**Inline planetary gearbox for servo motors, 5:1**

**Who needs it and why**
- Builders of packaging and handling machines put it between a servo motor and a pinion, pulley or coupling.
- They buy by size and swap makes, so both end faces must fit existing machines.
- Their fitters change motors on site with hand tools, without opening the grease space.

**Performance**
- Output 330 N m in cyclic duty, both ways, from no more than 68 N m at the motor.
- Shaft load 6,700 N radial at the middle of the key, 3,350 N axial.
- Motor speed up to 4,000 rpm.
- Backlash 6 arcmin or less at the output.
- Life 20,000 h at a mean 100 rpm output, with cycle means of 200 N m and 3,500 N radial.

**Fit and size**
- Machine side: 115 mm square flange, 110 g6 pilot 12 long, four M8 bolts on a 130 circle, put in from the motor side. Shaft 32 j6, ending 65 from the flange face, key 10 × 8 × 40, M12 end thread.
- Motor side: IEC FF115 flange (95 pilot, 3 high; four M8 on a 115 circle), shaft 24 × 50. Shafts of 32 × 50 must also fit.
- Overall length 210 mm or less, inside the 115 square.
- Mass 9 kg or less.

**Environment**
- IP65; gearbox body at -10 to +90 °C; any mounting position.
- Wiped down with neutral cleaners. No paint, no rust outside.
- No regreasing.

**Volume, cost and maker**
- 3,000 a year.
- Works cost 450 euros or less.
- The maker is a drive works with presses, welding, milling, sawing, turning, hobbing, grinding, hardening and nitriding, but no gear shaping or skiving machine. Foundries, forges, moulders, platers and bearing dealers supply it.

**Design reasoning**

## What 330 N m asks of a 115 mm square

A fixed ring, driven sun and driven carrier give 1 + ring/sun. With 24 and 96 teeth that is 5:1, and the planets have 36. Sun and ring teeth add up to 120, so three planets space evenly.

The pins stand 29 mm from the axis:

- Each pin carries 330/(3 × 0.029) = 3.8 kN, and each tooth mesh half of it, 1.9 kN.
- The sun needs 3 × 1.9 kN × 11.6 mm = 66 N m. The 68 N m allowed leaves 3% for losses.
- The housing holds the ring against the remaining 264 N m.

## The choices that set the layout

| Question | Chosen | Alternative, and why it loses |
|---|---|---|
| Teeth | Helical, 15° | Spur teeth give no thrust, but their contact ratio is only about 1.3. The helix adds an overlap of about 2 over 21.8 mm. |
| Ring gear | Cut into a steel housing | A steel ring of 105 outside in an aluminium body leaves 5 mm of aluminium at the flats, and that grows about 0.09 mm away from the ring at 90 °C. |
| Output bearings | One each side of the gears, 52.5 mm between centres | Two 23 mm bearings side by side in front load the first one with 6,700 × 70.5/23 = 20.5 kN, against 12.8 kN. |
| Bearing type | Deep groove ball | Taper rollers carry more, but the ball pair meets the life at the cycle means, so the cost aim decides. |
| Motor connection | Motor shaft inside the hollow input hub | Behind the input seal, at 99 mm, a 50 mm motor shaft puts the length at 65 + 99 + 50 = 214 mm, over the limit. |

## Teeth without a quench

The normal module is 0.9. Profile shift takes the centres from 27.95 to 29 mm. The ring's roots lie on 95 mm, which leaves 10 mm of wall at the housing's flats.

Case hardening would distort the teeth. A grinding wheel of usual size would hit the hub flange behind the sun, and the ring lies deep in the housing. So all teeth are cut in tempered or aged steel and plasma nitrided, 0.2 mm deep on sun and planets and 0.1 mm on the ring. Sun flank pressure is estimated at 1,300 MPa against a limit of 1,450.

With no shaper, a lathe strokes a form tool along the ring's helix. The tool needs a wider space at each end of the teeth.

The helix pushes the sun with about 3 × 1.9 kN × tan 15° = 1.5 kN. On a planet the two thrusts cancel, but they tilt it. Planet teeth are therefore crowned by 0.012 mm, and ring teeth by as much for the carrier's tilt under load.

Each planet runs on 19 loose needles of 2 mm round a 10.23 mm pin. Pin bending is 1.9 kN × (15.4 - 5.45) mm / 105 mm³ = 180 MPa.

## Carrying 6.7 kN on the output shaft

Shaft and planet cage are one piece, so no joint between them has to carry the torque. The shaft is bent hardest at the thread relief, 32.7 mm across and 38 mm from the load. Bending is 6,700 × 38/3,433 = 74 MPa and shear 48 MPa, together 112 MPa. Its corners have 1.2 mm radii.

A 6308 sits in front and a thin 61915 behind. One ring nut draws the carrier through both, onto a shim ground for 0.03 mm of preload. The nut is also the front seal's track, so it needs no length of its own.

## Letting the motor in

Sun, neck, hub and collet are one shaft. It runs in a 6009 inside the carrier's rear sleeve, which also takes the sun's thrust. The 32.03 mm bore takes the large motor shaft, and a slit sleeve takes the 24 mm one. A collar with one M6 screw closes the collet. A fitter reaches the screw through a plugged hole in the adapter's side.

The clamp is estimated to hold 130 N m on a clean 24 mm shaft, or 85 if oily, against 68.

## Grease in, water out

Both shaft seals run on 40 mm tracks. At 4,000 rpm the input lip sees π × 0.040 × 66.7 = 8.4 m/s on a warm body, so the lips are fluoroelastomer. An O-ring round the rear bearing seals the housing joint. Gel grease stays put in any position: 50 g for the gears and 10 g for the front bearing. There are no cables or hoses.

## Materials and processes at 3,000 a year

| Piece | Material | Process |
|---|---|---|
| Housing | Stainless 17-4PH | Forged, aged, turned, ring teeth shaped, milled, teeth nitrided, seats ground, dowel holes reamed |
| Motor adapter | Aluminium 6061-T6 | Sawn from square bar, turned, drilled, milled, anodised |
| Carrier | Stainless 420 | Forged, turned, milled, hardened, ground |
| Input shaft | 31CrMoV9 | Turned, hobbed, slit, nitrided, ground |
| Planet | 31CrMoV9 | Turned, hobbed, nitrided, bore and faces ground |
| Planet pin | 100Cr6 | Turned, hardened, centreless ground |
| Thrust washer | Spring steel | Stamped from hardened strip |
| Ring nut | 42CrMo4 | Turned, hardened, track ground, chromed |
| Clamp collar | 42CrMo4 | Turned, tapped, slit, nickel plated |
| Reducing sleeve | C45 | Turned, ground, slit, blackened |

The cost aim and the mass limit both put the adapter in aluminium. In stainless it would add about 2 kg and pass 9 kg. The rear bearing's outer ring stands 6 mm out of the housing and centres the adapter, but only until the body warms. Three stainless dowels in radial slots then take over.

Bearings, needles, seals, O-ring, shims, retaining rings, key, plug, dowels and screws are bought. The ribbed output seal is moulded to order.

## Assembly and service

1. Press the rear bearing over the carrier. Slide in each planet with its needles and washers on a dummy pin, and press in the real pin from the rear.
2. Feed the carrier into the housing by hand. The planets are 13 mm in mesh before the rear bearing starts to press.
3. Fit the setting shim, front bearing and nut.
4. Twist in the input shaft with its bearing. Shim out the end play, because the helix turns it into backlash.
5. Press three dowels into the housing's rear face. Add grease, O-ring, and the adapter with its seal. Tighten four M6 screws from the rear.
6. Fit collar, sleeve and plug, then front grease, front seal and key.

A motor change needs only the plug out, the clamp screw slack and the four motor bolts out.

## Check against the brief

The model that follows still lacks the input bearing, tooth crowns and shaft tolerance called for below; all three hold up its release.

- **Ratio and mating faces:** met in nominal size: 1 + 96/24 = 5; pilot 110 × 12, four 9 mm holes on 130, shaft 32 ending 65 out; motor recess 95 × 5, four M8 on 115, bore 51 deep. The shaft's j6 isn't in the model yet and must be added.
- **Length, section, mass:** met, at 186.5 mm, 115 mm square and 7.8 kg.
- **330 N m:** the pins hold, at 180 MPa against a fatigue strength above 500 for hardened 100Cr6. The shaft isn't shown to: its 112 MPa leaves out the notches at relief and keyway, so its fatigue strength must be worked out with them and the steel's temper. Teeth and clamp to be tested. The key presses on the customer's hub with 20.6 kN/(3 × 30 mm) = 229 MPa, so that hub must be of strong steel, and the key is to be tested under reversing torque.
- **68 N m input:** to be tested; it needs 97% efficiency.
- **Radial and axial load:** open for the shaft's fatigue strength, as above, and missed at the sun's teeth. The carrier tilts an estimated 1.7 mrad, so tooth contact is to be tested. With full torque as well, and a motor that holds the sun rigidly, sun flank pressure may reach 1,480 MPa, just over its limit. The crowns must be worked out anew to bring it under 1,450; if they cannot, the output bearings must stand farther apart, which adds length. A pull of 3,350 N and the helix's 1.5 kN put 4.9 kN of thrust on the thin rear bearing; whether it may take that is to be settled with its maker.
- **4,000 rpm:** to be tested for heat. At full torque and 800 rpm out, 3% of 28 kW is lost, about 0.8 kW, so the two may come together only in short strokes, whose length is still to be calculated.
- **Backlash:** (0.03 + 0.01)/29 = 1.4 mrad, or 4.7 arcmin, with planets picked for size. The input bearing's own axial clearance, which the shims cannot take out, adds to it. The helix is 15° at a radius of 11.18 mm, so the usual 0.1 mm or more of a 6009 C3 gives 0.1 × tan 15°/(5 × 11.18) = 0.48 mrad, or 1.6 arcmin. That makes 6.3, and the 6 is missed. A bearing with less than 0.075 mm must be chosen, and its running heat worked out; to be tested on each unit.
- **20,000 h:** met by estimate for bearings and needles; teeth and seals to be tested. At 3,500 N the front bearing carries 6.7 kN against a rating of 42 kN, which gives 41,000 h, and the pair about 28,000. Needles reach 20,000 h at 220 N m. Under steady full load the bearings last only about 4,000 h and the needles 5,000.
- **IP65, no regreasing, any mounting position:** to be tested, with a motor fitted.
- **-10 to +90 °C:** met at the adapter. Its 0.04 mm press fit is used up about 33 K above room temperature; at 90 °C only the screws would keep the motor centred. Three dowels in radial slots round the joint then centre it, because such slots let the aluminium grow but not shift. Their 0.03 mm of play lets it move about 0.02 mm off centre. The seals' rubbers suit the range; a gel grease that does must still be named.
- **No rust, no paint:** met by housing, shaft, adapter, plug and key. Plain steel would need oil on the last two, so the plug is of stainless 316 and the key of 17-4PH, aged to yield at about 1,000 MPa against the 229 above. The ring nut's outer end stands 1.5 mm out of the seal and relies on its chrome, which is to be tested.
- **Motor change and 32 mm shafts:** met. With a 32 mm shaft there is no sleeve, so the fitter must keep the slack collar on by hand.
- **Cost:** not costed. Prices and machine hours, above all for stroking 96 ring gaps 3,000 times a year, must be set against the 450 euros before release. Ball bearings, the bar-stock adapter, unground teeth and the ring in the housing serve it.

One further weak spot is a crash at three times the rated torque. It asks 198 N m of the motor clamp, which slips first; without that slip the sun's flanks would reach their static limit. The drive must limit torque.

design.py (build123d, millimetres) builds the pieces and their assembly, and ends with product, the parts list, where each made piece names the folder of its shop programs. Its other words: bodies: what moves as one, the first standing still; joins: how the copies of a body hold; joints: a tree, each at 0 in the pose drawn; flexible: thin and springy; couples: gears, screws, belts and cables; order: each copy with the way it comes from, and how far; show: about six seconds of the product at work; stands: false if it is held, hung or bolted down; mounted: what a wall, door or bench holds; planet: wheels on a carrier; carries: the load of its use; yearly: how many are made in a year; spec: the ratings, loads, sizes and flows of such a product; lead: screwed in along its way; tools: tool points with their payload; tolerances: datums, sizes and fits that matter, by piece. Part 1 of 2:

FILE: design.py
"""Inline helical planetary servo gearbox, frame 115, one stage, 5:1.

Every piece is built about its own Z, which becomes the main axis, +x. A name that ends in _X
is a station on that axis, counted from the output flange's face toward the motor.

Torque runs from the motor's shaft through sleeve and collet into the sun, over three planets that roll
in the housing's ring gear, through needles and pins into the carrier, and out by the key.
"""
import math

from build123d import *


# Output face: the standard of 115 servo gearheads
FRAME, CORNER_D, FLANGE_T = 115, 152, 10
PILOT_D, PILOT_L = 110 - 0.02, 12  # g6
BOLT_CIRCLE, BOLT_HOLE_D, BOLTS, BOLT_ANGLE = 130, 9, 4, 45
BOLT_RELIEF_D, BOLT_RELIEF_R = 16, 1  # room for the heads of the four M8 bolts, along the corners
SHAFT_D, SHAFT_END_X = 32, -65
KEY_W, KEY_H, KEY_L = 10, 8, 40  # DIN 6885 A
KEYWAY_W, KEYWAY_DEPTH, KEY_FROM_END = KEY_W - 0.02, 5, 5  # P9, the tight seat
END_THREAD, END_THREAD_L, END_DRILL_D, END_DRILL_L = 12, 28, 10.2, 37  # DIN 332 D M12
END_MOUTH_D, END_BORE_D, END_BORE_L = 18.1, 13, 9.5

WAIST_D, JOINT_X, MOTOR_FACE_X = 130, 62, 121.5
FLARE_X = 77  # the adapter opens at 45 degrees from the waist to its corners
BREAK, EDGE, LEAD_IN = 0.3, 0.5, 1  # chamfers
FILLET, SHOULDER_R, SHAFT_R = 0.5, 0.8, 1.2  # radii

# Ball bearings: bore, outside, width, ring wall, ball, number of balls
FRONT_BEARING = 40, 90, 23, 8.2, 12.7, 9  # 6308
REAR_BEARING = 75, 105, 16, 4.8, 8.7, 18  # 61915
INPUT_BEARING = 45, 75, 16, 4.8, 8.7, 13  # 6009
FRONT_BEARING_X, REAR_BEARING_X, INPUT_BEARING_X = -4, 52, 70
FRONT_SHOULDER_X = FRONT_BEARING_X + FRONT_BEARING[2]
REAR_SHOULDER_X = REAR_BEARING_X + REAR_BEARING[2]
SHIM_X = INPUT_BEARING_X + INPUT_BEARING[2]
BEARING_SEAL_T, BEARING_SEAL_GAP = 1.6, 0.2  # both sides of the input bearing, and the front bearing's gear side
BEARING_RECESS_L = BEARING_SEAL_T + BEARING_SEAL_GAP
PRESS = 0.01  # journals k5, the rear seat M6; the front seat, with a shoulder on one side only, N7
FRONT_JOURNAL_D, REAR_JOURNAL_D, INPUT_JOURNAL_D = (sizes[0] + PRESS for sizes in (FRONT_BEARING, REAR_BEARING, INPUT_BEARING))
FRONT_SEAT_D, REAR_SEAT_D = FRONT_BEARING[1] - 2 * PRESS, REAR_BEARING[1] - PRESS
INPUT_SEAT_D = INPUT_BEARING[1] + 0.01  # H6: the ring slides in by hand while the sun finds the planets, and keeps its clearance

# Shims, DIN 988: bore, outside. These two are picked to take up the sun's end play, which helical teeth turn into backlash
BORE_SHIM, HUB_SHIM, SHIM_T, SHIM_PLAY = (60, 75), (45, 55), 0.5, 0.1
# The output bearings stand back to back. The nut clamps the front inner ring onto this shim, ground for 0.03 of preload
SETTING_SHIM = 42, 52
CLIP_X = SHIM_X + SHIM_T

# Retaining rings: groove diameter, groove width, thickness, width at the back, width at the lugs, eye
BORE_CLIP = 78, 2.65, 2.5, 6.6, 7.8, 3  # DIN 472 75 x 2.5
HUB_CLIP = 42.5, 1.85, 1.75, 4.7, 6.7, 2.5  # DIN 471 45 x 1.75
BORE_GROOVE_X, HUB_GROOVE_X = ((CLIP_X + clip[2] - clip[1], CLIP_X + clip[2]) for clip in (BORE_CLIP, HUB_CLIP))

# Shaft seals: shaft, outside, width
OUTPUT_SEAL = 40, 95, 8
INPUT_SEAL = 40, 58, 7
INPUT_SEAL_X = 92
SEAL_RIBS, SEAL_RIB_W, SEAL_RECESS, SEAL_RIB_ANGLE = 10, 3, 0.4, 11
SEAL_RECESS_D = 46, 82
O_RING_CORD, O_GROOVE_D, O_GROOVE_DEPTH = 2, 110.5, 1.55

# Gears
MODULE = 0.9  # the nearest hob
PRESSURE_ANGLE, HELIX = 20, 15
SUN_TEETH, PLANET_TEETH, PLANETS = 24, 36, 3
RING_TEETH = SUN_TEETH + 2 * PLANET_TEETH
RATIO = 1 + RING_TEETH / SUN_TEETH
SHIFT = 0.65  # of sun and planets; the ring takes three times as much
PIN_CIRCLE_R = 29
TIP_CUT = 0.12  # off the tips of sun and planets, which leaves a quarter of a module over the roots
BACKLASH = 0.03  # at each mesh, by planets picked for size and run-out; with the needles' play, under 5 arcmin at the output, to which the input bearing's clearance adds 1.6
CASE_DEPTH, RING_CASE_DEPTH = 0.2, 0.1  # all teeth are cut in tempered steel and plasma nitrided, with no quench
PLANET_CROWN = 0.012  # off each flank at the ends of the planets' teeth, for the sun's twist and the planet's tilt; drawn straight
RING_CROWN = 0.012  # off each flank at the ends of the ring's teeth, for the carrier's tilt under load; drawn straight
MESH_X, PLANET_W, TOOTH_CHAMFER = 39.5, 21.8, 1
SUN_X, SUN_END_X, NECK_X = 28, 51, 54
RING_X, RING_END_X, RING_ROOT_D, RING_CHAMFER = 28.5, 50.5, 95, 2.8
RING_ROOT_ARC = 0.15  # the height of the full radius that ends each of the ring's gaps
RING_TIP_D = RING_TEETH * MODULE / math.cos(math.radians(HELIX)) + 2 * MODULE * (3 * SHIFT - 1)
SHOULDER_BORE_D, RUN_OUT_X, RUN_OUT_D = 82, 23, 98.6

# Planet bearings
PIN_D, PIN_PRESS, PIN_X, PIN_END_X = 10.2, 0.03, 21.5, 59
NEEDLE_D, NEEDLES = 2, 19  # a full set, without a cage
NEEDLE_PLAY = 0.01  # set by the needles' size grade
PLANET_BORE_D = PIN_D + PIN_PRESS + 2 * NEEDLE_D + NEEDLE_PLAY
WASHER_D, WASHER_BORE_D, WASHER_T = 17, 10.5, 1

# Carrier
NUT_THREAD, NUT_PITCH, THREAD_X = 35, 1.5, -14
RELIEF_D, RELIEF_X, RELIEF_ANGLE = 32.7, -6, 30  # DIN 76 B, with larger radii: the shaft bends most here
RELIEF_FLOOR_X = RELIEF_X + (NUT_THREAD - RELIEF_D) / 2 / math.tan(math.radians(RELIEF_ANGLE))
JOURNAL_X, JOURNAL_R, ABUTMENT_X = -2, 1, FRONT_SHOULDER_X + SHIM_T  # the radius centres the shim
ABUTMENT_D, DISC_X, DISC_D = 52, 20, 74.6
WINDOW_W, WINDOW_L, WINDOW_R, WINDOW_FLOOR = 41, 24, 5.5, 8
SUN_ROOM_D, SUN_ROOM_X, REAR_ROOM_D = 36, 27, 69
CARRIER_REAR_D, CARRIER_END_X = 82, 91

# Ring nut
NUT_L, NUT_FLANGE_D, NUT_FLANGE_T = 9.5, 54, 2
SPANNER_CIRCLE, SPANNER_HOLE_D, SPANNER_HOLES = 47, 3, 4

# Input shaft and motor clamp
NECK_D, NECK_R, HUB_FLANGE_D, HUB_FLANGE_X, TRACK_X = 21, 5, 51, 68, 91
LARGEST_SHAFT_D, SHAFT_PLAY = 32, 0.03  # F7 on the motor's k6 shaft
MOTOR_SHAFT_D, MOTOR_SHAFT_L = 24, 50  # IEC 60072, the larger shaft end of FF115 servo motors
COLLET_D, COLLET_BORE_D, COLLET_FLOOR_X = 35, LARGEST_SHAFT_D + SHAFT_PLAY, MOTOR_FACE_X - MOTOR_SHAFT_L - 1
COLLET_SLITS, SLIT_W = 3, 1.5
SLIT_SAW_D, SLIT_SAW_R, SLIT_SAW_X = 40, 24, 121.5  # where the saw stops; the slits end just ahead of the collar, under the lip's free bore
COLLAR_D, COLLAR_X, COLLAR_W, COLLAR_PLAY = 60, 103, 14, 0.05
LIP_LEAD_D, LIP_LEAD_ANGLE = 36.8, 25  # DIN 3760: the cone that opens the input seal's lip
TRACK_END_X = COLLAR_X - (INPUT_SEAL[0] - LIP_LEAD_D) / 2 / math.tan(math.radians(LIP_LEAD_ANGLE))
# The screw is class 12.9, oiled, at 17 N m. Shaft, sleeve and bore are degreased.
CLAMP_OFFSET, CLAMP_HEAD_ROOM_D, CLAMP_SCREW_L = 24, 11, 16
CLAMP_SEAT = 6
BALANCE_DEPTH, BALANCE_ANGLE = 3.9, 13  # a flat opposite the screw balances the collar
SLEEVE_L, SLEEVE_LIP_D, SLEEVE_LIP_T = 30, 38, 1
LIP_ROOM_D, LIP_ROOM_L = SLEEVE_LIP_D + 0.5, SLEEVE_LIP_T + 0.2  # the lip lies in this recess and keeps the slack collar on
SLEEVE_D = COLLET_BORE_D + 3 * PRESS  # it springs into the collet, and its bore closes to F7
SLEEVE_BORE_D = SLEEVE_D - (LARGEST_SHAFT_D - MOTOR_SHAFT_D)
HUB_END_X = COLLAR_X + COLLAR_W - SLEEVE_LIP_T  # the lip lies flush with the collar, 1.5 short of the motor's pilot

# Adapter: for a motor with an IEC FF115 flange
CARRIER_ROOM_D, WALL_BORE_D, CAVITY_D, CAVITY_X = 84, 44, 90, 102
# P7 on the rear bearing: it carries the ring's overhang and centres the motor. Clear of the ring's face, so that the screws close the joint
ADAPTER_SEAT_D, ADAPTER_SEAT_X = REAR_BEARING[1] - 4 * PRESS, REAR_SHOULDER_X + 0.2
RING_CLEAR_D, RING_CLEAR_L = 97, 1  # clears the rear bearing's cage and inner ring
MOTOR_PILOT_D, MOTOR_PILOT_L = 95 + 0.02, 5  # G7, for a pilot 3 high
MOTOR_CIRCLE, MOTOR_THREAD, MOTOR_DRILL_D, MOTOR_THREAD_L, MOTOR_DRILL_L = 115, 8, 6.8, 16, 20
PLUG_THREAD, PLUG_PITCH, PLUG_DRILL_D, PLUG_L, PLUG_THREAD_L, PLUG_DRILL_L = 10, 1, 9, 8, 10, 24

# Body screws
SCREWS, SCREW_D, SCREW_L, SCREW_CIRCLE, SCREW_ANGLE, SCREW_SEAT_X = 4, 6, 35, 118, 32, 84
SCREW_HOLE_D, SCREW_HEAD_ROOM_D, SCREW_DRILL_D, SCREW_THREAD_L, SCREW_DRILL_L = 6.6, 11, 5, 15, 17
DRILL_POINT = 140

# Dowels: they keep the motor centred once the warm adapter has outgrown its seat on the rear bearing
DOWELS, DOWEL_D, DOWEL_L, DOWEL_OUT = 3, 4, 16, 7  # they stand out past the bearing, so the adapter finds them before it grips
DOWEL_ANGLE = 90 - SCREW_ANGLE  # on the screws' circle, a quarter turn apart
DOWEL_HOLE_L, DOWEL_DRILL_D, DOWEL_DRILL_L = 10, 3.8, 12
DOWEL_SLOT_L, DOWEL_SLOT_W, DOWEL_SLOT_DEPTH = 6, DOWEL_D + 0.03, 8

# Ratings, in N m and N, for cyclic duty. At 100 rpm, balls and needles last 20,000 h under a cycle's mean of 3900 N and 220 N m.
RATED_TORQUE, INPUT_TORQUE, RADIAL_LOAD, AXIAL_LOAD = 330, 68, 6700, 3350

OUTPUT_ANGLE, INPUT_ANGLE = 180, -6

UP = (Align.CENTER, Align.CENTER, Align.MIN)
DOWN = (Align.CENTER, Align.CENTER, Align.MAX)


# ---------------------------------------------------------------- outlines of turned pieces
# A corner is (diameter, z), with a third number for a chamfer (positive) or a radius (negative).

def contour(corners):
    """The closed outline as segments (start, end, centre of the arc or None), in radius and z."""
    points = [Vector(corner[0] / 2, corner[1]) for corner in corners]
    eased = []
    for k, (point, corner) in enumerate(zip(points, corners)):
        size = corner[2] if len(corner) > 2 else 0
        back, on = ((points[(k + step) % len(points)] - point).normalized() for step in (-1, 1))
        half_angle = math.radians(back.get_angle(on)) / 2
        leg = size if size >= 0 else -size / math.tan(half_angle)
        centre = point - (back + on).normalized() * size / math.sin(half_angle) if size < 0 else None
        eased.append((point + back * leg, point + on * leg, centre))
    segments = []
    for (start, end, centre), (following, _, _) in zip(eased, eased[1:] + eased[:1]):
        segments += [(a, b, c) for a, b, c in ((start, end, centre), (end, following, None)) if (a - b).length > 1e-6]
    return segments


def half_section(corners):
    edges = []
    for start, end, centre in contour(corners):
        if centre is None:
            edges.append(Edge.make_line(start, end))
        else:
            middle = centre + ((start + end) / 2 - centre).normalized() * (start - centre).length
            edges.append(Edge.make_three_point_arc(start, middle, end))
    return Plane.XZ * Face(Wire(edges))


def point_length(d):
    return d / 2 / math.tan(math.radians(DRILL_POINT / 2))


def tapped_hole(thread, thread_l, drill_d, drill_l):
    """A blind tapped hole, from its mouth at the origin down along -Z."""
    return Solid.revolve(half_section([
        (0, 0), (thread + 0.6, 0), (thread, -0.3), (thread, -thread_l), (drill_d, -thread_l),
        (drill_d, -drill_l), (0, -drill_l - point_length(drill_d))]), 360, Axis.Z)


# ---------------------------------------------------------------- helical teeth

def pitch_d(teeth):
    return teeth * MODULE / math.cos(math.radians(HELIX))


def tip_d(teeth):
    return pitch_d(teeth) + 2 * MODULE * (1 + SHIFT) - 2 * TIP_CUT


def root_d(teeth):
    return pitch_d(teeth) - 2 * MODULE * (1.25 - SHIFT)


def twist(teeth, length):
    """Degrees by which a right-handed tooth winds over that length."""
    return math.degrees(2 * length * math.tan(math.radians(HELIX)) / pitch_d(teeth))


def half_tooth(teeth, shift, d, thinner=0):
    """Half the angle, in radians, that an involute tooth spans at the diameter d."""
    slope = math.tan(math.radians(PRESSURE_ANGLE))
    at_pitch = math.atan(slope / math.cos(math.radians(HELIX)))
    at_d = math.acos(pitch_d(teeth) * math.cos(at_pitch) / d)
    return ((math.pi / 2 + 2 * shift * slope) / teeth - thinner / pitch_d(teeth)
            + math.tan(at_pitch) - at_pitch - math.tan(at_d) + at_d)


def helical_teeth(teeth, shift, inner_d, outer_d, z0, z1, hand, angle, thinner=0, arc=0):
    """A toothed core from z0 to z1, with the middle of one tooth at that angle at z0. hand: 1 right, -1 left; arc: the height of a round tip."""
    def at(d, turn):
        return Vector(d / 2 * math.cos(turn), d / 2 * math.sin(turn), z0)

    levels = [inner_d + (outer_d - 2 * arc - inner_d) * k / 2 for k in range(3)]
    pitch, edges = 2 * math.pi / teeth, []
    for k in range(teeth):
        middle = math.radians(angle) + k * pitch
        rise, fall = ([at(d, middle + side * half_tooth(teeth, shift, d, thinner)) for d in levels] for side in (-1, 1))
        following = at(inner_d, middle + pitch - half_tooth(teeth, shift, inner_d, thinner))
        edges += [Edge.make_three_point_arc(*rise), Edge.make_three_point_arc(rise[-1], at(outer_d, middle), fall[-1]),
                  Edge.make_three_point_arc(*fall[::-1]), Edge.make_three_point_arc(fall[0], at(inner_d, middle + pitch / 2), following)]
    return Solid.extrude_linear_with_rotation(Face(Wire(edges)), (0, 0, z0), (0, 0, z1 - z0), hand * twist(teeth, z1 - z0))


# How the teeth stand in the middle of the mesh: a tooth of the sun, and from it a gap of each planet and of the ring.
SUN_PHASE = INPUT_ANGLE + twist(SUN_TEETH, MESH_X - SUN_X)
PLANET_ANGLE = 180 / PLANET_TEETH - SUN_PHASE * SUN_TEETH / PLANET_TEETH + twist(PLANET_TEETH, PLANET_W / 2)
RING_PHASE = 180 / RING_TEETH - SUN_PHASE * SUN_TEETH / RING_TEETH


# ---------------------------------------------------------------- made pieces

HOUSING_OUTLINE = [
    (OUTPUT_SEAL[1], -PILOT_L, LEAD_IN), (PILOT_D, -PILOT_L, EDGE), (PILOT_D, 0, -FILLET),
    (CORNER_D, 0, EDGE), (CORNER_D, FLANGE_T), (WAIST_D, FLANGE_T, -SHOULDER_R), (WAIST_D, JOINT_X, BREAK),
    (O_GROOVE_D, JOINT_X), (O_GROOVE_D, JOINT_X - O_GROOVE_DEPTH, -FILLET), (REAR_SEAT_D, JOINT_X - O_GROOVE_DEPTH, BREAK),
    (REAR_SEAT_D, REAR_BEARING_X, -FILLET), (RUN_OUT_D, REAR_BEARING_X), (RUN_OUT_D, RING_END_X, -FILLET),
    (RING_TIP_D, RING_END_X, TOOTH_CHAMFER), (RING_TIP_D, RING_X + RING_CHAMFER), (RING_ROOT_D + 0.2, RING_X),
    (RUN_OUT_D, RING_X, -FILLET), (RUN_OUT_D, RUN_OUT_X, -FILLET), (SHOULDER_BORE_D, RUN_OUT_X), (SHOULDER_BORE_D, FRONT_SHOULDER_X),
    (FRONT_SEAT_D, FRONT_SHOULDER_X, -FILLET), (FRONT_SEAT_D, FRONT_BEARING_X, EDGE), (OUTPUT_SEAL[1], FRONT_BEARING_X, -FILLET)]


def make_housing():
    with BuildPart() as housing:
        Box(FRAME, FRAME, JOINT_X, align=UP)
        chamfer(housing.edges().group_by(Axis.Z)[0], EDGE)
        Cylinder(FRAME / 2 - 1, PILOT_L, align=DOWN)
        revolve(half_section(HOUSING_OUTLINE), Axis.Z, mode=Mode.INTERSECT)
        with PolarLocations(BOLT_CIRCLE / 2, BOLTS, BOLT_ANGLE):
            Cylinder(BOLT_HOLE_D / 2, FLANGE_T + 1, align=UP, mode=Mode.SUBTRACT)
        relief = Solid.revolve(half_section([(0, 0), (BOLT_RELIEF_D, 0, -BOLT_RELIEF_R), (BOLT_RELIEF_D, JOINT_X), (0, JOINT_X)]), 360, Axis.Z)
        with Locations((0, 0, FLANGE_T)), PolarLocations(BOLT_CIRCLE / 2, BOLTS, BOLT_ANGLE):
            add(relief, mode=Mode.SUBTRACT)
        screw_hole = tapped_hole(SCREW_D, SCREW_THREAD_L, SCREW_DRILL_D, SCREW_DRILL_L)
        with Locations((0, 0, JOINT_X)), PolarLocations(SCREW_CIRCLE / 2, SCREWS, SCREW_ANGLE):
            add(screw_hole, mode=Mode.SUBTRACT)
        # The dowels' holes have the same shape, but are reamed.
        dowel_hole = tapped_hole(DOWEL_D - PRESS, DOWEL_HOLE_L, DOWEL_DRILL_D, DOWEL_DRILL_L)
        with Locations((0, 0, JOINT_X)), PolarLocations(SCREW_CIRCLE / 2, DOWELS, DOWEL_ANGLE, 90 * DOWELS):
            add(dowel_hole, mode=Mode.SUBTRACT)
        # The ring gear, left-handed, is cut into the housing itself.
        start = RING_X - 1
        add(helical_teeth(RING_TEETH, 3 * SHIFT, RING_TIP_D - 0.4, RING_ROOT_D, start, RING_END_X + 1, -1,
                          RING_PHASE + twist(RING_TEETH, MESH_X - start), arc=RING_ROOT_ARC), mode=Mode.SUBTRACT)
    return housing.part


END_CONE_L = (END_MOUTH_D - END_BORE_D) / 2 / math.tan(math.radians(30))
CARRIER_OUTLINE = [
    (END_MOUTH_D, SHAFT_END_X), (SHAFT_D, SHAFT_END_X, -SHAFT_R), (SHAFT_D, THREAD_X, -FILLET), (NUT_THREAD, THREAD_X, 0.8),
    (NUT_THREAD, RELIEF_X), (RELIEF_D, RELIEF_FLOOR_X, -SHAFT_R), (RELIEF_D, JOURNAL_X, -SHAFT_R), (FRONT_JOURNAL_D, JOURNAL_X, EDGE),
    (FRONT_JOURNAL_D, ABUTMENT_X, -JOURNAL_R), (ABUTMENT_D, ABUTMENT_X), (ABUTMENT_D + 2, DISC_X),
    (DISC_D, DISC_X, EDGE), (DISC_D, REAR_BEARING_X - 0.5), (REAR_JOURNAL_D, REAR_BEARING_X + 0.5),
    (REAR_JOURNAL_D, REAR_SHOULDER_X, -SHOULDER_R), (CARRIER_REAR_D, REAR_SHOULDER_X), (CARRIER_REAR_D, CARRIER_END_X, EDGE),
    (INPUT_SEAT_D, CARRIER_END_X, EDGE), (INPUT_SEAT_D, BORE_GROOVE_X[1]), (BORE_CLIP[0], BORE_GROOVE_X[1]),
    (BORE_CLIP[0], BORE_GROOVE_X[0]), (INPUT_SEAT_D, BORE_GROOVE_X[0]), (INPUT_SEAT_D, INPUT_BEARING_X), (REAR_ROOM_D, INPUT_BEARING_X),
    (REAR_ROOM_D, PIN_END_X), (SUN_ROOM_D, PIN_END_X, EDGE), (SUN_ROOM_D, SUN_ROOM_X), (0, SUN_ROOM_X),
    (0, SHAFT_END_X + END_DRILL_L + point_length(END_DRILL_D)), (END_DRILL_D, SHAFT_END_X + END_DRILL_L),
    (END_DRILL_D, SHAFT_END_X + END_THREAD_L), (END_THREAD, SHAFT_END_X + END_THREAD_L), (END_THREAD, SHAFT_END_X + END_BORE_L),
    (END_BORE_D, SHAFT_END_X + END_BORE_L), (END_BORE_D, SHAFT_END_X + END_CONE_L)]
KEY_X = SHAFT_END_X + KEY_FROM_END + KEY_L / 2


def make_carrier():
    """Output shaft and planet cage in one piece."""
    with BuildPart() as carrier:
        revolve(half_section(CARRIER_OUTLINE), Axis.Z)
        for k in range(PLANETS):
            side = Plane.YZ.rotated((0, 0, k * 360 / PLANETS)).offset(WINDOW_FLOOR)
            with BuildSketch(side), Locations((0, MESH_X)):
                RectangleRounded(WINDOW_W, WINDOW_L, WINDOW_R)
            extrude(amount=DISC_D / 2, mode=Mode.SUBTRACT)
        # The pins' seats run through at full size, so that the dummy pin leaves at the front.
        with Locations((0, 0, PIN_END_X)), PolarLocations(PIN_CIRCLE_R, PLANETS):
            Cylinder(PIN_D / 2, PIN_END_X - FRONT_SHOULDER_X, align=DOWN, mode=Mode.SUBTRACT)
        with BuildSketch(Plane.YZ.offset(SHAFT_D / 2 - KEYWAY_DEPTH)), Locations((0, KEY_X)):
            SlotOverall(KEY_L, KEYWAY_W, rotation=90)
        extrude(amount=KEYWAY_DEPTH, mode=Mode.SUBTRACT)
    return carrier.part


PLANET_OUTLINE = [
    (PLANET_BORE_D, 0, 0.2), (root_d(PLANET_TEETH) - 0.4, 0), (tip_d(PLANET_TEETH), TOOTH_CHAMFER),
    (tip_d(PLANET_TEETH), PLANET_W - TOOTH_CHAMFER), (root_d(PLANET_TEETH) - 0.4, PLANET_W), (PLANET_BORE_D, PLANET_W, 0.2)]


def make_planet():
    """Left-handed; its bore is the needles' outer race."""
    with BuildPart() as planet:
        revolve(half_section(PLANET_OUTLINE), Axis.Z)
        add(helical_teeth(PLANET_TEETH, SHIFT, root_d(PLANET_TEETH), tip_d(PLANET_TEETH) + 0.2, -1, PLANET_W + 1, -1,
                          twist(PLANET_TEETH, 1), BACKLASH), mode=Mode.INTERSECT)
    return planet.part


PIN_L = PIN_END_X - PIN_X
PIN_OUTLINE = [(0, 0), (PIN_D + PIN_PRESS, 0, EDGE), (PIN_D + PIN_PRESS, PIN_L, EDGE), (0, PIN_L)]


def make_planet_pin():
    with BuildPart() as pin:
        revolve(half_section(PIN_OUTLINE), Axis.Z)
    return pin.part


def make_thrust_washer():
    with BuildPart() as washer:
        with BuildSketch():
            Circle(WASHER_D / 2)
            Circle(WASHER_BORE_D / 2, mode=Mode.SUBTRACT)
        extrude(amount=WASHER_T)
    return washer.part


INPUT_OUTLINE = [
    (0, SUN_X), (root_d(SUN_TEETH) - 0.4, SUN_X), (tip_d(SUN_TEETH), SUN_X + TOOTH_CHAMFER), (tip_d(SUN_TEETH), SUN_END_X),
    (NECK_D, NECK_X), (NECK_D, HUB_FLANGE_X, -NECK_R), (HUB_FLANGE_D, HUB_FLANGE_X, EDGE), (HUB_FLANGE_D, INPUT_BEARING_X),
    (INPUT_JOURNAL_D, INPUT_BEARING_X, -SHOULDER_R), (INPUT_JOURNAL_D, HUB_GROOVE_X[0]), (HUB_CLIP[0], HUB_GROOVE_X[0]),
    (HUB_CLIP[0], HUB_GROOVE_X[1]), (INPUT_JOURNAL_D, HUB_GROOVE_X[1]), (INPUT_JOURNAL_D, TRACK_X, EDGE),
    (INPUT_SEAL[0], TRACK_X, -FILLET), (INPUT_SEAL[0], TRACK_END_X, -SHAFT_R), (LIP_LEAD_D, COLLAR_X), (COLLET_D - COLLAR_PLAY, COLLAR_X, -FILLET),
    (COLLET_D - COLLAR_PLAY, HUB_END_X, EDGE), (COLLET_BORE_D, HUB_END_X, EDGE), (COLLET_BORE_D, COLLET_FLOOR_X, -SHOULDER_R), (0, COLLET_FLOOR_X)]


def make_input_shaft():
    """Right-handed sun, neck, hub and collet in one piece."""
    with BuildPart() as gaps:
        with Locations((0, 0, SUN_X - 0.5)):
            Cylinder(tip_d(SUN_TEETH), NECK_X - SUN_X + 1, align=UP)
        add(helical_teeth(SUN_TEETH, SHIFT, root_d(SUN_TEETH), tip_d(SUN_TEETH) + 0.2, SUN_X - 1, NECK_X + 1, 1,
                          -twist(SUN_TEETH, 1)), mode=Mode.SUBTRACT)
    with BuildPart() as shaft:
        revolve(half_section(INPUT_OUTLINE), Axis.Z)
        add(gaps.part, mode=Mode.SUBTRACT)
        with Locations((0, 0, SLIT_SAW_X)), PolarLocations(SLIT_SAW_R, COLLET_SLITS, 90):
            Cylinder(SLIT_SAW_D / 2, SLIT_W, rotation=(90, 0, 0), mode=Mode.SUBTRACT)
    return shaft.part


NUT_OUTLINE = [
    (NUT_THREAD, 0), (OUTPUT_SEAL[0], 0, LEAD_IN), (OUTPUT_SEAL[0], NUT_L - NUT_FLANGE_T, -FILLET),
    (NUT_FLANGE_D, NUT_L - NUT_FLANGE_T, BREAK), (NUT_FLANGE_D, NUT_L, BREAK), (NUT_THREAD, NUT_L)]


def make_ring_nut():
    """Clamps the front bearing onto its shim, at 60 N m, and is the track of the front seal."""
    with BuildPart() as nut:
        revolve(half_section(NUT_OUTLINE), Axis.Z)
        with PolarLocations(SPANNER_CIRCLE / 2, SPANNER_HOLES):
            Cylinder(SPANNER_HOLE_D / 2, NUT_L, align=UP, mode=Mode.SUBTRACT)
    return nut.part


COLLAR_OUTLINE = [
    (COLLET_D, 0, EDGE), (COLLAR_D, 0, EDGE), (COLLAR_D, COLLAR_W, EDGE), (LIP_ROOM_D, COLLAR_W, BREAK),
    (LIP_ROOM_D, COLLAR_W - LIP_ROOM_L, -FILLET), (COLLET_D, COLLAR_W - LIP_ROOM_L, BREAK)]


def make_clamp_collar():
    with BuildPart() as collar:
        revolve(half_section(COLLAR_OUTLINE), Axis.Z)
        Box(SLIT_W, COLLAR_D, COLLAR_W, align=(Align.CENTER, Align.MIN, Align.MIN), mode=Mode.SUBTRACT)
        across = Plane((0, CLAMP_OFFSET, COLLAR_W / 2), z_dir=(-1, 0, 0))
        with Locations(across):
            Cylinder(SCREW_D / 2, COLLAR_D / 2, align=DOWN, mode=Mode.SUBTRACT)
            Cylinder(SCREW_HOLE_D / 2, COLLAR_D / 2, align=UP, mode=Mode.SUBTRACT)
        with Locations(across.offset(CLAMP_SEAT)):
            Cylinder(CLAMP_HEAD_ROOM_D / 2, COLLAR_D / 2, align=UP, mode=Mode.SUBTRACT)
        with PolarLocations(COLLAR_D / 2, 1, BALANCE_ANGLE - 90):
            Box(2 * BALANCE_DEPTH, COLLAR_D, COLLAR_W, align=UP, mode=Mode.SUBTRACT)
    return collar.part


SLEEVE_OUTLINE = [
    (SLEEVE_BORE_D, 0), (SLEEVE_D, 0, EDGE), (SLEEVE_D, SLEEVE_L, -FILLET), (SLEEVE_LIP_D, SLEEVE_L),
    (SLEEVE_LIP_D, SLEEVE_L + SLEEVE_LIP_T, 0.2), (SLEEVE_BORE_D, SLEEVE_L + SLEEVE_LIP_T, EDGE)]


def make_reducing_sleeve():
    """Takes a motor's shaft end IEC 60072 24 k6 x 50."""
    with BuildPart() as sleeve:
        revolve(half_section(SLEEVE_OUTLINE), Axis.Z)
        Box(SLIT_W, SLEEVE_LIP_D, SLEEVE_L + SLEEVE_LIP_T, align=(Align.CENTER, Align.MIN, Align.MIN), mode=Mode.SUBTRACT)
    return sleeve.part


ADAPTER_OUTLINE = [
    (ADAPTER_SEAT_D, JOINT_X, BREAK), (WAIST_D, JOINT_X, BREAK), (WAIST_D, FLARE_X, -SHOULDER_R),
    (CORNER_D, FLARE_X + (CORNER_D - WAIST_D) / 2), (CORNER_D, MOTOR_FACE_X, EDGE), (MOTOR_PILOT_D, MOTOR_FACE_X, EDGE),
    (MOTOR_PILOT_D, MOTOR_FACE_X - MOTOR_PILOT_L), (CAVITY_D, MOTOR_FACE_X - MOTOR_PILOT_L), (CAVITY_D, CAVITY_X),
    (WALL_BORE_D, CAVITY_X), (WALL_BORE_D, INPUT_SEAL_X + INPUT_SEAL[2]), (INPUT_SEAL[1], INPUT_SEAL_X + INPUT_SEAL[2]),
    (INPUT_SEAL[1], INPUT_SEAL_X, LEAD_IN), (CARRIER_ROOM_D, INPUT_SEAL_X), (CARRIER_ROOM_D, REAR_SHOULDER_X + RING_CLEAR_L),
    (RING_CLEAR_D, REAR_SHOULDER_X + RING_CLEAR_L), (RING_CLEAR_D, ADAPTER_SEAT_X), (ADAPTER_SEAT_D, ADAPTER_SEAT_X)]
CLAMP_X = COLLAR_X + COLLAR_W / 2


def make_motor_adapter():
    """Rear cover and motor flange in one piece; the rear bearing's outer ring centres it, and dowels once it is warm."""
    with BuildPart() as adapter:
        revolve(half_section(ADAPTER_OUTLINE), Axis.Z)
        Box(FRAME, FRAME, MOTOR_FACE_X, align=UP, mode=Mode.INTERSECT)
        motor_hole = tapped_hole(MOTOR_THREAD, MOTOR_THREAD_L, MOTOR_DRILL_D, MOTOR_DRILL_L)
        with Locations((0, 0, MOTOR_FACE_X)):
            with PolarLocations(SCREW_CIRCLE / 2, SCREWS, SCREW_ANGLE):
                CounterBoreHole(SCREW_HOLE_D / 2, SCREW_HEAD_ROOM_D / 2, MOTOR_FACE_X - SCREW_SEAT_X)
            with PolarLocations(MOTOR_CIRCLE / 2, BOLTS, BOLT_ANGLE):
                add(motor_hole, mode=Mode.SUBTRACT)
        # Radial slots for the dowels
        with BuildSketch(Plane.XY.offset(JOINT_X)), PolarLocations(SCREW_CIRCLE / 2, DOWELS, DOWEL_ANGLE, 90 * DOWELS):
            SlotOverall(DOWEL_SLOT_L, DOWEL_SLOT_W)
        extrude(amount=DOWEL_SLOT_DEPTH, mode=Mode.SUBTRACT)
        # The key's way to the clamp screw
        with Locations(Plane((-FRAME / 2, CLAMP_OFFSET, CLAMP_X), z_dir=(-1, 0, 0))):
            add(tapped_hole(PLUG_THREAD, PLUG_THREAD_L, PLUG_DRILL_D, PLUG_DRILL_L), mode=Mode.SUBTRACT)
    return adapter.part


# ---------------------------------------------------------------- bought pieces

def make_inner_ring(bore, outside, width, wall, ball, balls):
    """A deep groove bearing's inner ring, with its balls and cage."""
    pitch_r, corner = (bore + outside) / 4, wall / 5 + 0.1
    with BuildPart() as ring:
        revolve(half_section([(bore, 0, -corner), (bore + 2 * wall, 0), (bore + 2 * wall, width), (bore, width, -corner)]), Axis.Z)
        with Locations((0, 0, width / 2)):
            Torus(pitch_r, ball / 2 - 0.15, mode=Mode.SUBTRACT)
            with PolarLocations(pitch_r, balls, 180 / balls):
                Sphere(ball / 2, rotation=(90, 0, 0))
        inside, outside = 2 * pitch_r - ball / 3, 2 * pitch_r + ball / 3
        revolve(half_section([(inside, width / 2 - 1), (outside, width / 2 - 1), (outside, width / 2 + 1), (inside, width / 2 + 1)]), Axis.Z)
    return ring.part


def seal_recess_d(outside, wall):
    return outside - 1.2 * wall


def make_outer_ring(bore, outside, width, wall, ball, balls, sealed=False):
    corner = wall / 5 + 0.1
    with BuildPart() as ring:
        revolve(half_section([(outside - 2 * wall, 0), (outside, 0, -corner), (outside, width, -corner), (outside - 2 * wall, width)]), Axis.Z)
        with Locations((0, 0, width / 2)):
            Torus((bore + outside) / 4, ball / 2 + 0.02, mode=Mode.SUBTRACT)
        if sealed:
            with Locations((0, 0, 0), (0, 0, width)):
                Cylinder(seal_recess_d(outside, wall) / 2, 2 * BEARING_RECESS_L, mode=Mode.SUBTRACT)
    return ring.part


def make_bearing_seal(bore, outside, width, wall, ball, balls):
    """A low-friction seal: it sits in the outer ring's recess and runs clear of the inner ring."""
    with BuildPart() as seal:
        with BuildSketch():
            Circle(seal_recess_d(outside, wall) / 2)
            Circle(bore / 2 + wall + BEARING_SEAL_GAP, mode=Mode.SUBTRACT)
        extrude(amount=BEARING_SEAL_T)
    return seal.part


def make_needle():
    with BuildPart() as needle:
        Cylinder(NEEDLE_D / 2, PLANET_W, align=UP)
    return needle.part


SEAL_SKIN, SEAL_CASE_T, SEAL_LIP_L, SEAL_SPRING_D, SEAL_SQUEEZE = 0.9, 1.2, 5.4, 1.8, 0.15


def seal_spring_at(shaft):
    return shaft / 2 + 1.5 + SEAL_SPRING_D / 2, SEAL_LIP_L - 1.3


def make_seal_case(shaft, outside, width):
    """The steel cup inside a shaft seal; the air side is at z = 0."""
    rim, web = outside - 2 * SEAL_SKIN, SEAL_SKIN + SEAL_CASE_T
    with BuildPart() as case:
        revolve(half_section([(shaft + 3, SEAL_SKIN), (rim, SEAL_SKIN), (rim, width - SEAL_SKIN), (rim - 2 * SEAL_CASE_T, width - SEAL_SKIN),
                              (rim - 2 * SEAL_CASE_T, web), (shaft + 3, web)]), Axis.Z)
    return case.part


def make_seal_spring(shaft, outside, width):
    r, z = seal_spring_at(shaft)
    with BuildPart() as spring:
        with Locations((0, 0, z)):
            Torus(r, SEAL_SPRING_D / 2)
    return spring.part


def make_seal(shaft, outside, width, ribs=0):
    """The rubber of a shaft seal, with a dust lip and a sprung lip."""
    rim, web = outside - 2 * (SEAL_SKIN + SEAL_CASE_T), SEAL_SKIN + SEAL_CASE_T
    r, z = seal_spring_at(shaft)
    case, spring = make_seal_case(shaft, outside, width), make_seal_spring(shaft, outside, width)
    with BuildPart() as seal:
        revolve(half_section([
            (shaft, 0), (outside + SEAL_SQUEEZE, 0, EDGE), (outside + SEAL_SQUEEZE, width, EDGE), (rim, width), (rim, web),
            (2 * r, web), (2 * r, SEAL_LIP_L), (shaft + 1.5, SEAL_LIP_L), (shaft - 2 * SEAL_SQUEEZE, z), (shaft + 1.5, web), (shaft, 0.6)]), Axis.Z)
        add([case, spring], mode=Mode.SUBTRACT)
        if ribs:
            with BuildSketch():
                Circle(SEAL_RECESS_D[1] / 2)
                Circle(SEAL_RECESS_D[0] / 2, mode=Mode.SUBTRACT)
                with PolarLocations(SEAL_RECESS_D[1] / 4, ribs, SEAL_RIB_ANGLE):
                    Rectangle(SEAL_RECESS_D[1] / 2 + 2, SEAL_RIB_W, mode=Mode.SUBTRACT)
            extrude(amount=SEAL_RECESS, mode=Mode.SUBTRACT)
    return seal.part


def make_retaining_ring(groove_d, groove_w, thickness, back, lug, eye, side):
    """side: 1 on a shaft, -1 in a bore."""
    seat, waist = groove_d / 2, 0.55 * back
    edges = [((0, 0), seat), ((0, -side * (back - waist) / 2), seat + side * (back + waist) / 2)]
    with BuildPart() as ring:
        with BuildSketch():
            for (centre, radius), mode in zip(edges[::-side], (Mode.ADD, Mode.SUBTRACT)):
                with Locations(centre):
                    Circle(radius, mode=mode)
            with PolarLocations(seat + side * (lug / 2 + 0.9), 2, 77, 26, endpoint=True):
                Circle(lug / 2)
                Circle(eye / 2, mode=Mode.SUBTRACT)
            Rectangle(0.45 * seat - lug + 1, groove_d, align=(Align.CENTER, Align.MIN), mode=Mode.SUBTRACT)
        extrude(amount=thickness)
    return ring.part


def make_shim(bore, outside):
    with BuildPart() as shim:
        with BuildSketch():
            Circle((outside - SHIM_PLAY) / 2)
            Circle((bore + SHIM_PLAY) / 2, mode=Mode.SUBTRACT)
        extrude(amount=SHIM_T)
    return shim.part


def make_o_ring():
    with BuildPart() as ring:
        Torus((REAR_BEARING[1] + O_RING_CORD) / 2, O_RING_CORD / 2)
    return ring.part


def make_key():
    with BuildPart() as key:
        with BuildSketch():
            SlotOverall(KEY_L, KEY_W)
        extrude(amount=KEY_H)
        chamfer(key.edges().filter_by(Plane.XY), 0.4)
    return key.part


def make_cap_screw(length):
    """ISO 4762 M6."""
    with BuildPart() as screw:
        revolve(half_section([(0, -length), (SCREW_D, -length, 0.6), (SCREW_D, 0), (10, 0), (10, SCREW_D, 0.5), (0, SCREW_D)]), Axis.Z)
        with BuildSketch(Plane.XY.offset(SCREW_D)):
            RegularPolygon(2.5, 6, major_radius=False)
        extrude(amount=-3.3, mode=Mode.SUBTRACT)
    return screw.part


def make_dowel():
    with BuildPart() as dowel:
        revolve(half_section([(0, 0), (DOWEL_D, 0, EDGE), (DOWEL_D, DOWEL_L, EDGE), (0, DOWEL_L)]), Axis.Z)
    return dowel.part


def make_plug():
    """DIN 906 M10 x 1: it seals and locks by its taper of 1:16, which is drawn straight"""
    with BuildPart() as plug:
        revolve(half_section([(0, -PLUG_L), (PLUG_THREAD, -PLUG_L, 0.6), (PLUG_THREAD, 0), (0, 0)]), Axis.Z)
        with BuildSketch():
            RegularPolygon(2.5, 6, major_radius=False)
        extrude(amount=-3.9, mode=Mode.SUBTRACT)
    return plug.part


# ---------------------------------------------------------------- assembly

AXIS_Z = FRAME / 2
PLANET_X = MESH_X - PLANET_W / 2
PIN_ANGLES = [OUTPUT_ANGLE + k * 360 / PLANETS for k in range(PLANETS)]


def on_axis(x, angle=0):
    return Location(Plane((x, 0, AXIS_Z), x_dir=(0, 1, 0), z_dir=(1, 0, 0))) * Rot(0, 0, angle)


def off_axis(x, angle, radius, spin=0):
    return on_axis(x, angle) * Pos(radius, 0, 0) * Rot(0, 0, spin - angle)

if __name__ == "__main__":
    planet, pin, washer, needle = make_planet(), make_planet_pin(), make_thrust_washer(), make_needle()
    body_screw, dowel, input_bearing_seal = make_cap_screw(SCREW_L), make_dowel(), make_bearing_seal(*INPUT_BEARING)
    needle_places = PolarLocations(PLANET_BORE_D / 2 - NEEDLE_D / 2 - NEEDLE_PLAY / 2, NEEDLES).locations
    input_seal_place = on_axis(INPUT_SEAL_X + INPUT_SEAL[2]) * Rot(180, 0, 0)
    assembly = Compound(children=[
        on_axis(0) * make_housing(),  # Housing-1
        on_axis(0) * make_motor_adapter(),  # Motor adapter-1
        on_axis(0, OUTPUT_ANGLE) * make_carrier(),  # Carrier-1
        on_axis(0, INPUT_ANGLE) * make_input_shaft(),  # Input shaft-1
        *[off_axis(PLANET_X, a, PIN_CIRCLE_R, PLANET_ANGLE) * planet for a in PIN_ANGLES],  # Planet
        *[off_axis(PIN_X, a, PIN_CIRCLE_R) * pin for a in PIN_ANGLES],  # Planet pin
        *[off_axis(x, a, PIN_CIRCLE_R) * washer for a in PIN_ANGLES for x in (MESH_X - WINDOW_L / 2, MESH_X + WINDOW_L / 2 - WASHER_T)],  # Thrust washer
        *[off_axis(PLANET_X, a, PIN_CIRCLE_R) * place * needle for a in PIN_ANGLES for place in needle_places],  # Needle
        on_axis(FRONT_BEARING_X - NUT_L) * make_ring_nut(),  # Ring nut-1
        on_axis(KEY_X, OUTPUT_ANGLE) * Pos(SHAFT_D / 2 - KEYWAY_DEPTH, 0, 0) * Rot(0, 90, 0) * make_key(),  # Key-1
        on_axis(FRONT_BEARING_X) * make_inner_ring(*FRONT_BEARING),  # Front bearing inner-1
        on_axis(FRONT_BEARING_X) * make_outer_ring(*FRONT_BEARING, sealed=True),  # Front bearing outer-1
        on_axis(FRONT_SHOULDER_X - BEARING_RECESS_L) * make_bearing_seal(*FRONT_BEARING),  # Front bearing seal-1
        on_axis(FRONT_SHOULDER_X) * make_shim(*SETTING_SHIM),  # Setting shim-1
        on_axis(REAR_BEARING_X) * make_inner_ring(*REAR_BEARING),  # Rear bearing inner-1
        on_axis(REAR_BEARING_X) * make_outer_ring(*REAR_BEARING),  # Rear bearing outer-1
        on_axis(INPUT_BEARING_X) * make_inner_ring(*INPUT_BEARING),  # Input bearing inner-1
        on_axis(INPUT_BEARING_X) * make_outer_ring(*INPUT_BEARING, sealed=True),  # Input bearing outer-1
        *[on_axis(x) * input_bearing_seal for x in (INPUT_BEARING_X + BEARING_SEAL_GAP, SHIM_X - BEARING_RECESS_L)],  # Input bearing seal
        on_axis(SHIM_X) * make_shim(*BORE_SHIM),  # Bore shim-1
        on_axis(SHIM_X) * make_shim(*HUB_SHIM),  # Hub shim-1
        on_axis(CLIP_X, 180) * make_retaining_ring(*BORE_CLIP, -1),  # Bore retaining ring-1
        on_axis(CLIP_X, 180) * make_retaining_ring(*HUB_CLIP, 1),  # Hub retaining ring-1
        on_axis(-PILOT_L) * make_seal(*OUTPUT_SEAL, SEAL_RIBS),  # Output seal-1
        on_axis(-PILOT_L) * make_seal_case(*OUTPUT_SEAL),  # Output seal case-1
        on_axis(-PILOT_L) * make_seal_spring(*OUTPUT_SEAL),  # Output seal spring-1
        input_seal_place * make_seal(*INPUT_SEAL),  # Input seal-1
        input_seal_place * make_seal_case(*INPUT_SEAL),  # Input seal case-1
        input_seal_place * make_seal_spring(*INPUT_SEAL),  # Input seal spring-1
        on_axis(JOINT_X - O_GROOVE_DEPTH / 2) * make_o_ring(),  # O-ring-1
        on_axis(COLLAR_X, INPUT_ANGLE) * make_clamp_collar(),  # Clamp collar-1
        on_axis(CLAMP_X, INPUT_ANGLE) * Pos(-CLAMP_SEAT, CLAMP_OFFSET, 0) * Rot(0, -90, 0) * make_cap_screw(CLAMP_SCREW_L),  # Clamp screw-1
        on_axis(HUB_END_X - SLEEVE_L, INPUT_ANGLE) * make_reducing_sleeve(),  # Reducing sleeve-1
        *[off_axis(SCREW_SEAT_X, SCREW_ANGLE + k * 360 / SCREWS, SCREW_CIRCLE / 2) * body_screw for k in range(SCREWS)],  # Body screw
        *[off_axis(JOINT_X + DOWEL_OUT - DOWEL_L, DOWEL_ANGLE + k * 90, SCREW_CIRCLE / 2) * dowel for k in range(DOWELS)],  # Dowel
        on_axis(CLAMP_X) * Pos(-FRAME / 2, CLAMP_OFFSET, 0) * Rot(0, -90, 0) * make_plug(),  # Access plug-1
    ])


def copies(name, first, last):
    return [f"{name}-{k}" for k in range(first, last + 1)]


def thread(male, d, pitch, start, end):
    return {"male": male, "d": d, "pitch": pitch, "from": list(start), "to": list(end)}


def fit(drawn_d, z, nominal_d, low, high):
    """A round face at the station z, with its limits in microns from the nominal size."""
    return {"at": [drawn_d / 2, 0, z], "size": [round(nominal_d + limit / 1000 - drawn_d, 3) for limit in (low, high)]}


def bearing(name, grams):
    return {"bought": name, "material": "bearing steel 100Cr6", "finish": "polished steel", "grams": grams}


def bearing_seal(name, grams):
    return {"bought": name, "material": "rubber NBR", "finish": "dark grey rubber", "grams": grams}


def pin_place(k):
    return list(off_axis(MESH_X, PIN_ANGLES[k], PIN_CIRCLE_R).position)


def planet_steps(k):
    """Needles and washers go into the planet on the bench; the set slides into its window, and the pin follows."""
    outward = [0, math.cos(math.radians(PIN_ANGLES[k])), math.sin(math.radians(PIN_ANGLES[k]))]
    needles = copies("Needle", k * NEEDLES + 1, (k + 1) * NEEDLES)
    return [{"group": f"planet set {k + 1}", "steps": [
                {"put": [f"Planet-{k + 1}"]},
                *[{"put": turn, "from": REAR, "travel": 25} for turn in (needles[:-1:2], needles[1::2], needles[-1:])],
                {"put": [f"Thrust washer-{2 * k + 1}"], "from": FRONT, "travel": 5},
                {"put": [f"Thrust washer-{2 * k + 2}"], "from": REAR, "travel": 5}]},
            {"put": [f"@planet set {k + 1}"], "from": outward, "travel": 45},
            {"put": [f"Planet pin-{k + 1}"], "from": REAR, "travel": 75}]


FRONT, REAR, NEAR = [-1, 0, 0], [1, 0, 0], [0, -1, 0]
CENTRE = [MESH_X, 0, AXIS_Z]
# The output seal, with its ribbed face, is moulded to order by a seal maker.
OUTPUT_SEAL_NAME, INPUT_SEAL_NAME = "radial shaft seal 40x95x8 FKM", "radial shaft seal 40x58x7 FKM"
FRONT_BEARING_NAME = "deep groove ball bearing 6308-RZ C3 40x90x23"
INPUT_BEARING_NAME = "deep groove ball bearing 6009-2RZ C3 45x75x16"

# A passive reducer: motor, brake, encoder and cables belong to the servo motor that is bolted to it.
# It is filled for life with gel grease, in two rooms: the gears' before the adapter goes on, the front bearing's before the output seal.
# Full torque and full speed come together only in short strokes.
product = {
    "name": "Helical planetary servo gearbox, frame 115, 5:1",
    "yearly": 3000,
    "pieces": {
        "Housing": {"folder": "housing", "material": "stainless steel 17-4PH", "finish": "stainless steel"},
        "Motor adapter": {"folder": "motor_adapter", "material": "aluminium 6061-T6", "finish": "black anodised"},
        "Carrier": {"folder": "carrier", "material": "stainless steel 420", "finish": "stainless steel",
                    "threads": [thread(True, NUT_THREAD, NUT_PITCH, (0, 0, THREAD_X), (0, 0, RELIEF_X))]},
        "Input shaft": {"folder": "input_shaft", "material": "nitriding steel 31CrMoV9", "finish": "polished steel"},
        "Planet": {"folder": "planet", "material": "nitriding steel 31CrMoV9", "finish": "polished steel"},
        "Planet pin": {"folder": "planet_pin", "material": "bearing steel 100Cr6", "finish": "polished steel"},
        "Thrust washer": {"folder": "thrust_washer", "material": "spring steel", "finish": "polished steel"},
        "Ring nut": {"folder": "ring_nut", "material": "alloy steel 42CrMo4", "finish": "chrome",
                     "threads": [thread(False, NUT_THREAD, NUT_PITCH, (0, 0, 0), (0, 0, NUT_L))]},
        "Clamp collar": {"folder": "clamp_collar", "material": "alloy steel 42CrMo4", "finish": "nickel"},
        "Reducing sleeve": {"folder": "reducing_sleeve", "material": "steel C45", "finish": "blackened steel"},
        "Needle": {"bought": "needle roller DIN 5402 2x21.8", "material": "bearing steel 100Cr6", "finish": "polished steel", "grams": 0.54},
        "Key": {"bought": "parallel key DIN 6885 A 10x8x40", "material": "stainless steel 17-4PH", "finish": "stainless steel", "grams": 24},
        "Front bearing inner": bearing(FRONT_BEARING_NAME, 330),
        "Front bearing outer": bearing(FRONT_BEARING_NAME, 300),
        "Front bearing seal": bearing_seal(FRONT_BEARING_NAME, 8),
        "Rear bearing inner": bearing("deep groove ball bearing 61915 C3 75x105x16", 195),
        "Rear bearing outer": bearing("deep groove ball bearing 61915 C3 75x105x16", 165),
        "Input bearing inner": bearing(INPUT_BEARING_NAME, 125),
        "Input bearing outer": bearing(INPUT_BEARING_NAME, 115),
        "Input bearing seal": bearing_seal(INPUT_BEARING_NAME, 4),
        "Setting shim": {"bought": "shim ring DIN 988 42x52x0.5", "material": "steel DC01", "finish": "steel", "grams": 3},
        "Bore shim": {"bought": "shim ring DIN 988 60x75x0.5", "material": "steel DC01", "finish": "steel", "grams": 6},
        "Hub shim": {"bought": "shim ring DIN 988 45x55x0.5", "material": "steel DC01", "finish": "steel", "grams": 3},
        "Bore retaining ring": {"bought": "circlip DIN 472 75x2.5", "material": "spring steel", "finish": "blackened steel", "grams": 22, "flexible": True},
        "Hub retaining ring": {"bought": "circlip DIN 471 45x1.75", "material": "spring steel", "finish": "blackened steel", "grams": 7.5, "flexible": True},
        "Output seal": {"bought": OUTPUT_SEAL_NAME, "material": "rubber FKM", "finish": "dark grey rubber", "grams": 16},
        "Output seal case": {"bought": OUTPUT_SEAL_NAME, "material": "steel DC01", "finish": "steel", "grams": 63},
        "Output seal spring": {"bought": OUTPUT_SEAL_NAME, "material": "spring steel", "finish": "steel", "grams": 1},
        "Input seal": {"bought": INPUT_SEAL_NAME, "material": "rubber FKM", "finish": "dark grey rubber", "grams": 7},
        "Input seal case": {"bought": INPUT_SEAL_NAME, "material": "steel DC01", "finish": "steel", "grams": 17},
        "Input seal spring": {"bought": INPUT_SEAL_NAME, "material": "spring steel", "finish": "steel", "grams": 1},
        "O-ring": {"bought": f"ORING {REAR_BEARING[1]}x{O_RING_CORD}", "material": "rubber NBR"},
        "Body screw": {"bought": f"ISO4762 M{SCREW_D}x{SCREW_L}", "finish": "stainless steel"},  # A4-80
        "Dowel": {"bought": f"parallel pin ISO 2338 {DOWEL_D} m6x{DOWEL_L}", "material": "stainless steel 316", "finish": "stainless steel", "grams": 1.6},
        "Clamp screw": {"bought": f"ISO4762 M{SCREW_D}x{CLAMP_SCREW_L}", "finish": "blackened steel"},
        "Access plug": {"bought": f"taper plug DIN 906 M{PLUG_THREAD}x{PLUG_PITCH}", "material": "stainless steel 316", "finish": "stainless steel", "grams": 4,
                        "threads": [thread(True, PLUG_THREAD, PLUG_PITCH, (0, 0, 0), (0, 0, -PLUG_L))]},
    },
    "tolerances": {
        "Carrier": {"features": [fit(FRONT_JOURNAL_D, FRONT_BEARING_X + FRONT_BEARING[2] / 2, FRONT_BEARING[0], 2, 13),  # k5
                                 fit(REAR_JOURNAL_D, REAR_BEARING_X + REAR_BEARING[2] / 2, REAR_BEARING[0], 2, 15)]},  # k5
        "Input shaft": {"features": [fit(INPUT_JOURNAL_D, INPUT_BEARING_X + INPUT_BEARING[2] / 2, INPUT_BEARING[0], 2, 13)]},  # k5
        "Housing": {"features": [fit(FRONT_SEAT_D, FRONT_BEARING_X + FRONT_BEARING[2] / 2, FRONT_BEARING[1], -45, -10),  # N7
                                 fit(REAR_SEAT_D, (REAR_BEARING_X + JOINT_X) / 2, REAR_BEARING[1], -28, -6)]},  # M6
        "Motor adapter": {"features": [fit(ADAPTER_SEAT_D, (JOINT_X + ADAPTER_SEAT_X) / 2, REAR_BEARING[1], -59, -24)]},  # P7
    },
    "bodies": {
        "frame": ["Housing-1"],
        "carrier": ["Carrier-1", "Key-1", "Ring nut-1", "Front bearing inner-1", "Rear bearing inner-1", "Setting shim-1",
                    "Input bearing outer-1", *copies("Input bearing seal", 1, 2), "Bore shim-1", "Bore retaining ring-1",
                    *copies("Planet pin", 1, PLANETS), *copies("Thrust washer", 1, 2 * PLANETS),
                    *copies("Needle", 1, PLANETS * NEEDLES)],  # the needles roll round their pins
        "sun": ["Input shaft-1", "Input bearing inner-1", "Hub shim-1", "Hub retaining ring-1", "Clamp collar-1", "Clamp screw-1",
                "Reducing sleeve-1"],
        **{f"planet {k}": [f"Planet-{k}"] for k in range(1, PLANETS + 1)},
    },
    "joins": [
        ["Front bearing outer-1", "Housing-1", "press"], ["Rear bearing outer-1", "Housing-1", "press"],
        ["Front bearing inner-1", "Carrier-1", "press"], ["Rear bearing inner-1", "Carrier-1", "press"],
        ["Rear bearing outer-1", "Motor adapter-1", "press"], ["Input bearing inner-1", "Input shaft-1", "press"],
        ["Output seal-1", "Housing-1", "press"], ["Input seal-1", "Motor adapter-1", "press"],
        *[[pin_copy, "Carrier-1", "press"] for pin_copy in copies("Planet pin", 1, PLANETS)],
        *[[dowel_copy, "Housing-1", "press"] for dowel_copy in copies("Dowel", 1, DOWELS)],
        ["Key-1", "Carrier-1", "press"],
        ["Ring nut-1", "Carrier-1", "glue"],  # locking compound, which also seals the thread
        ["Bore retaining ring-1", "Carrier-1", "snap"], ["Hub retaining ring-1", "Input shaft-1", "snap"],
        ["Clamp collar-1", "Input shaft-1", "clamp"],
        ["Reducing sleeve-1", "Input shaft-1", "press"],  # only sprung in by hand, until the collar clamps it on the motor's shaft
    ],
    "joints": [
        {"name": "output", "type": "hinge", "on": "frame", "moves": "carrier", "at": CENTRE, "axis": REAR},
        # The input turns in a bearing in the carrier, on the frame's axis
        {"name": "input", "type": "hinge", "on": "frame", "moves": "sun", "at": [INPUT_BEARING_X + INPUT_BEARING[2] / 2, 0, AXIS_Z], "axis": REAR},
        *[{"name": f"planet {k + 1}", "type": "hinge", "on": "carrier", "moves": f"planet {k + 1}", "at": pin_place(k), "axis": REAR}
          for k in range(PLANETS)],
    ],
    "couples": [
        {"follows": "output", "drive": "input", "ratio": 1 / RATIO, "planet": True, "between": ["Planet-1", "Input shaft-1"]},
        *[{"follows": f"planet {k}", "drive": "output", "ratio": -RING_TEETH / PLANET_TEETH, "planet": True, "between": [f"Planet-{k}", "Housing-1"]}
          for k in range(1, PLANETS + 1)],
    ],
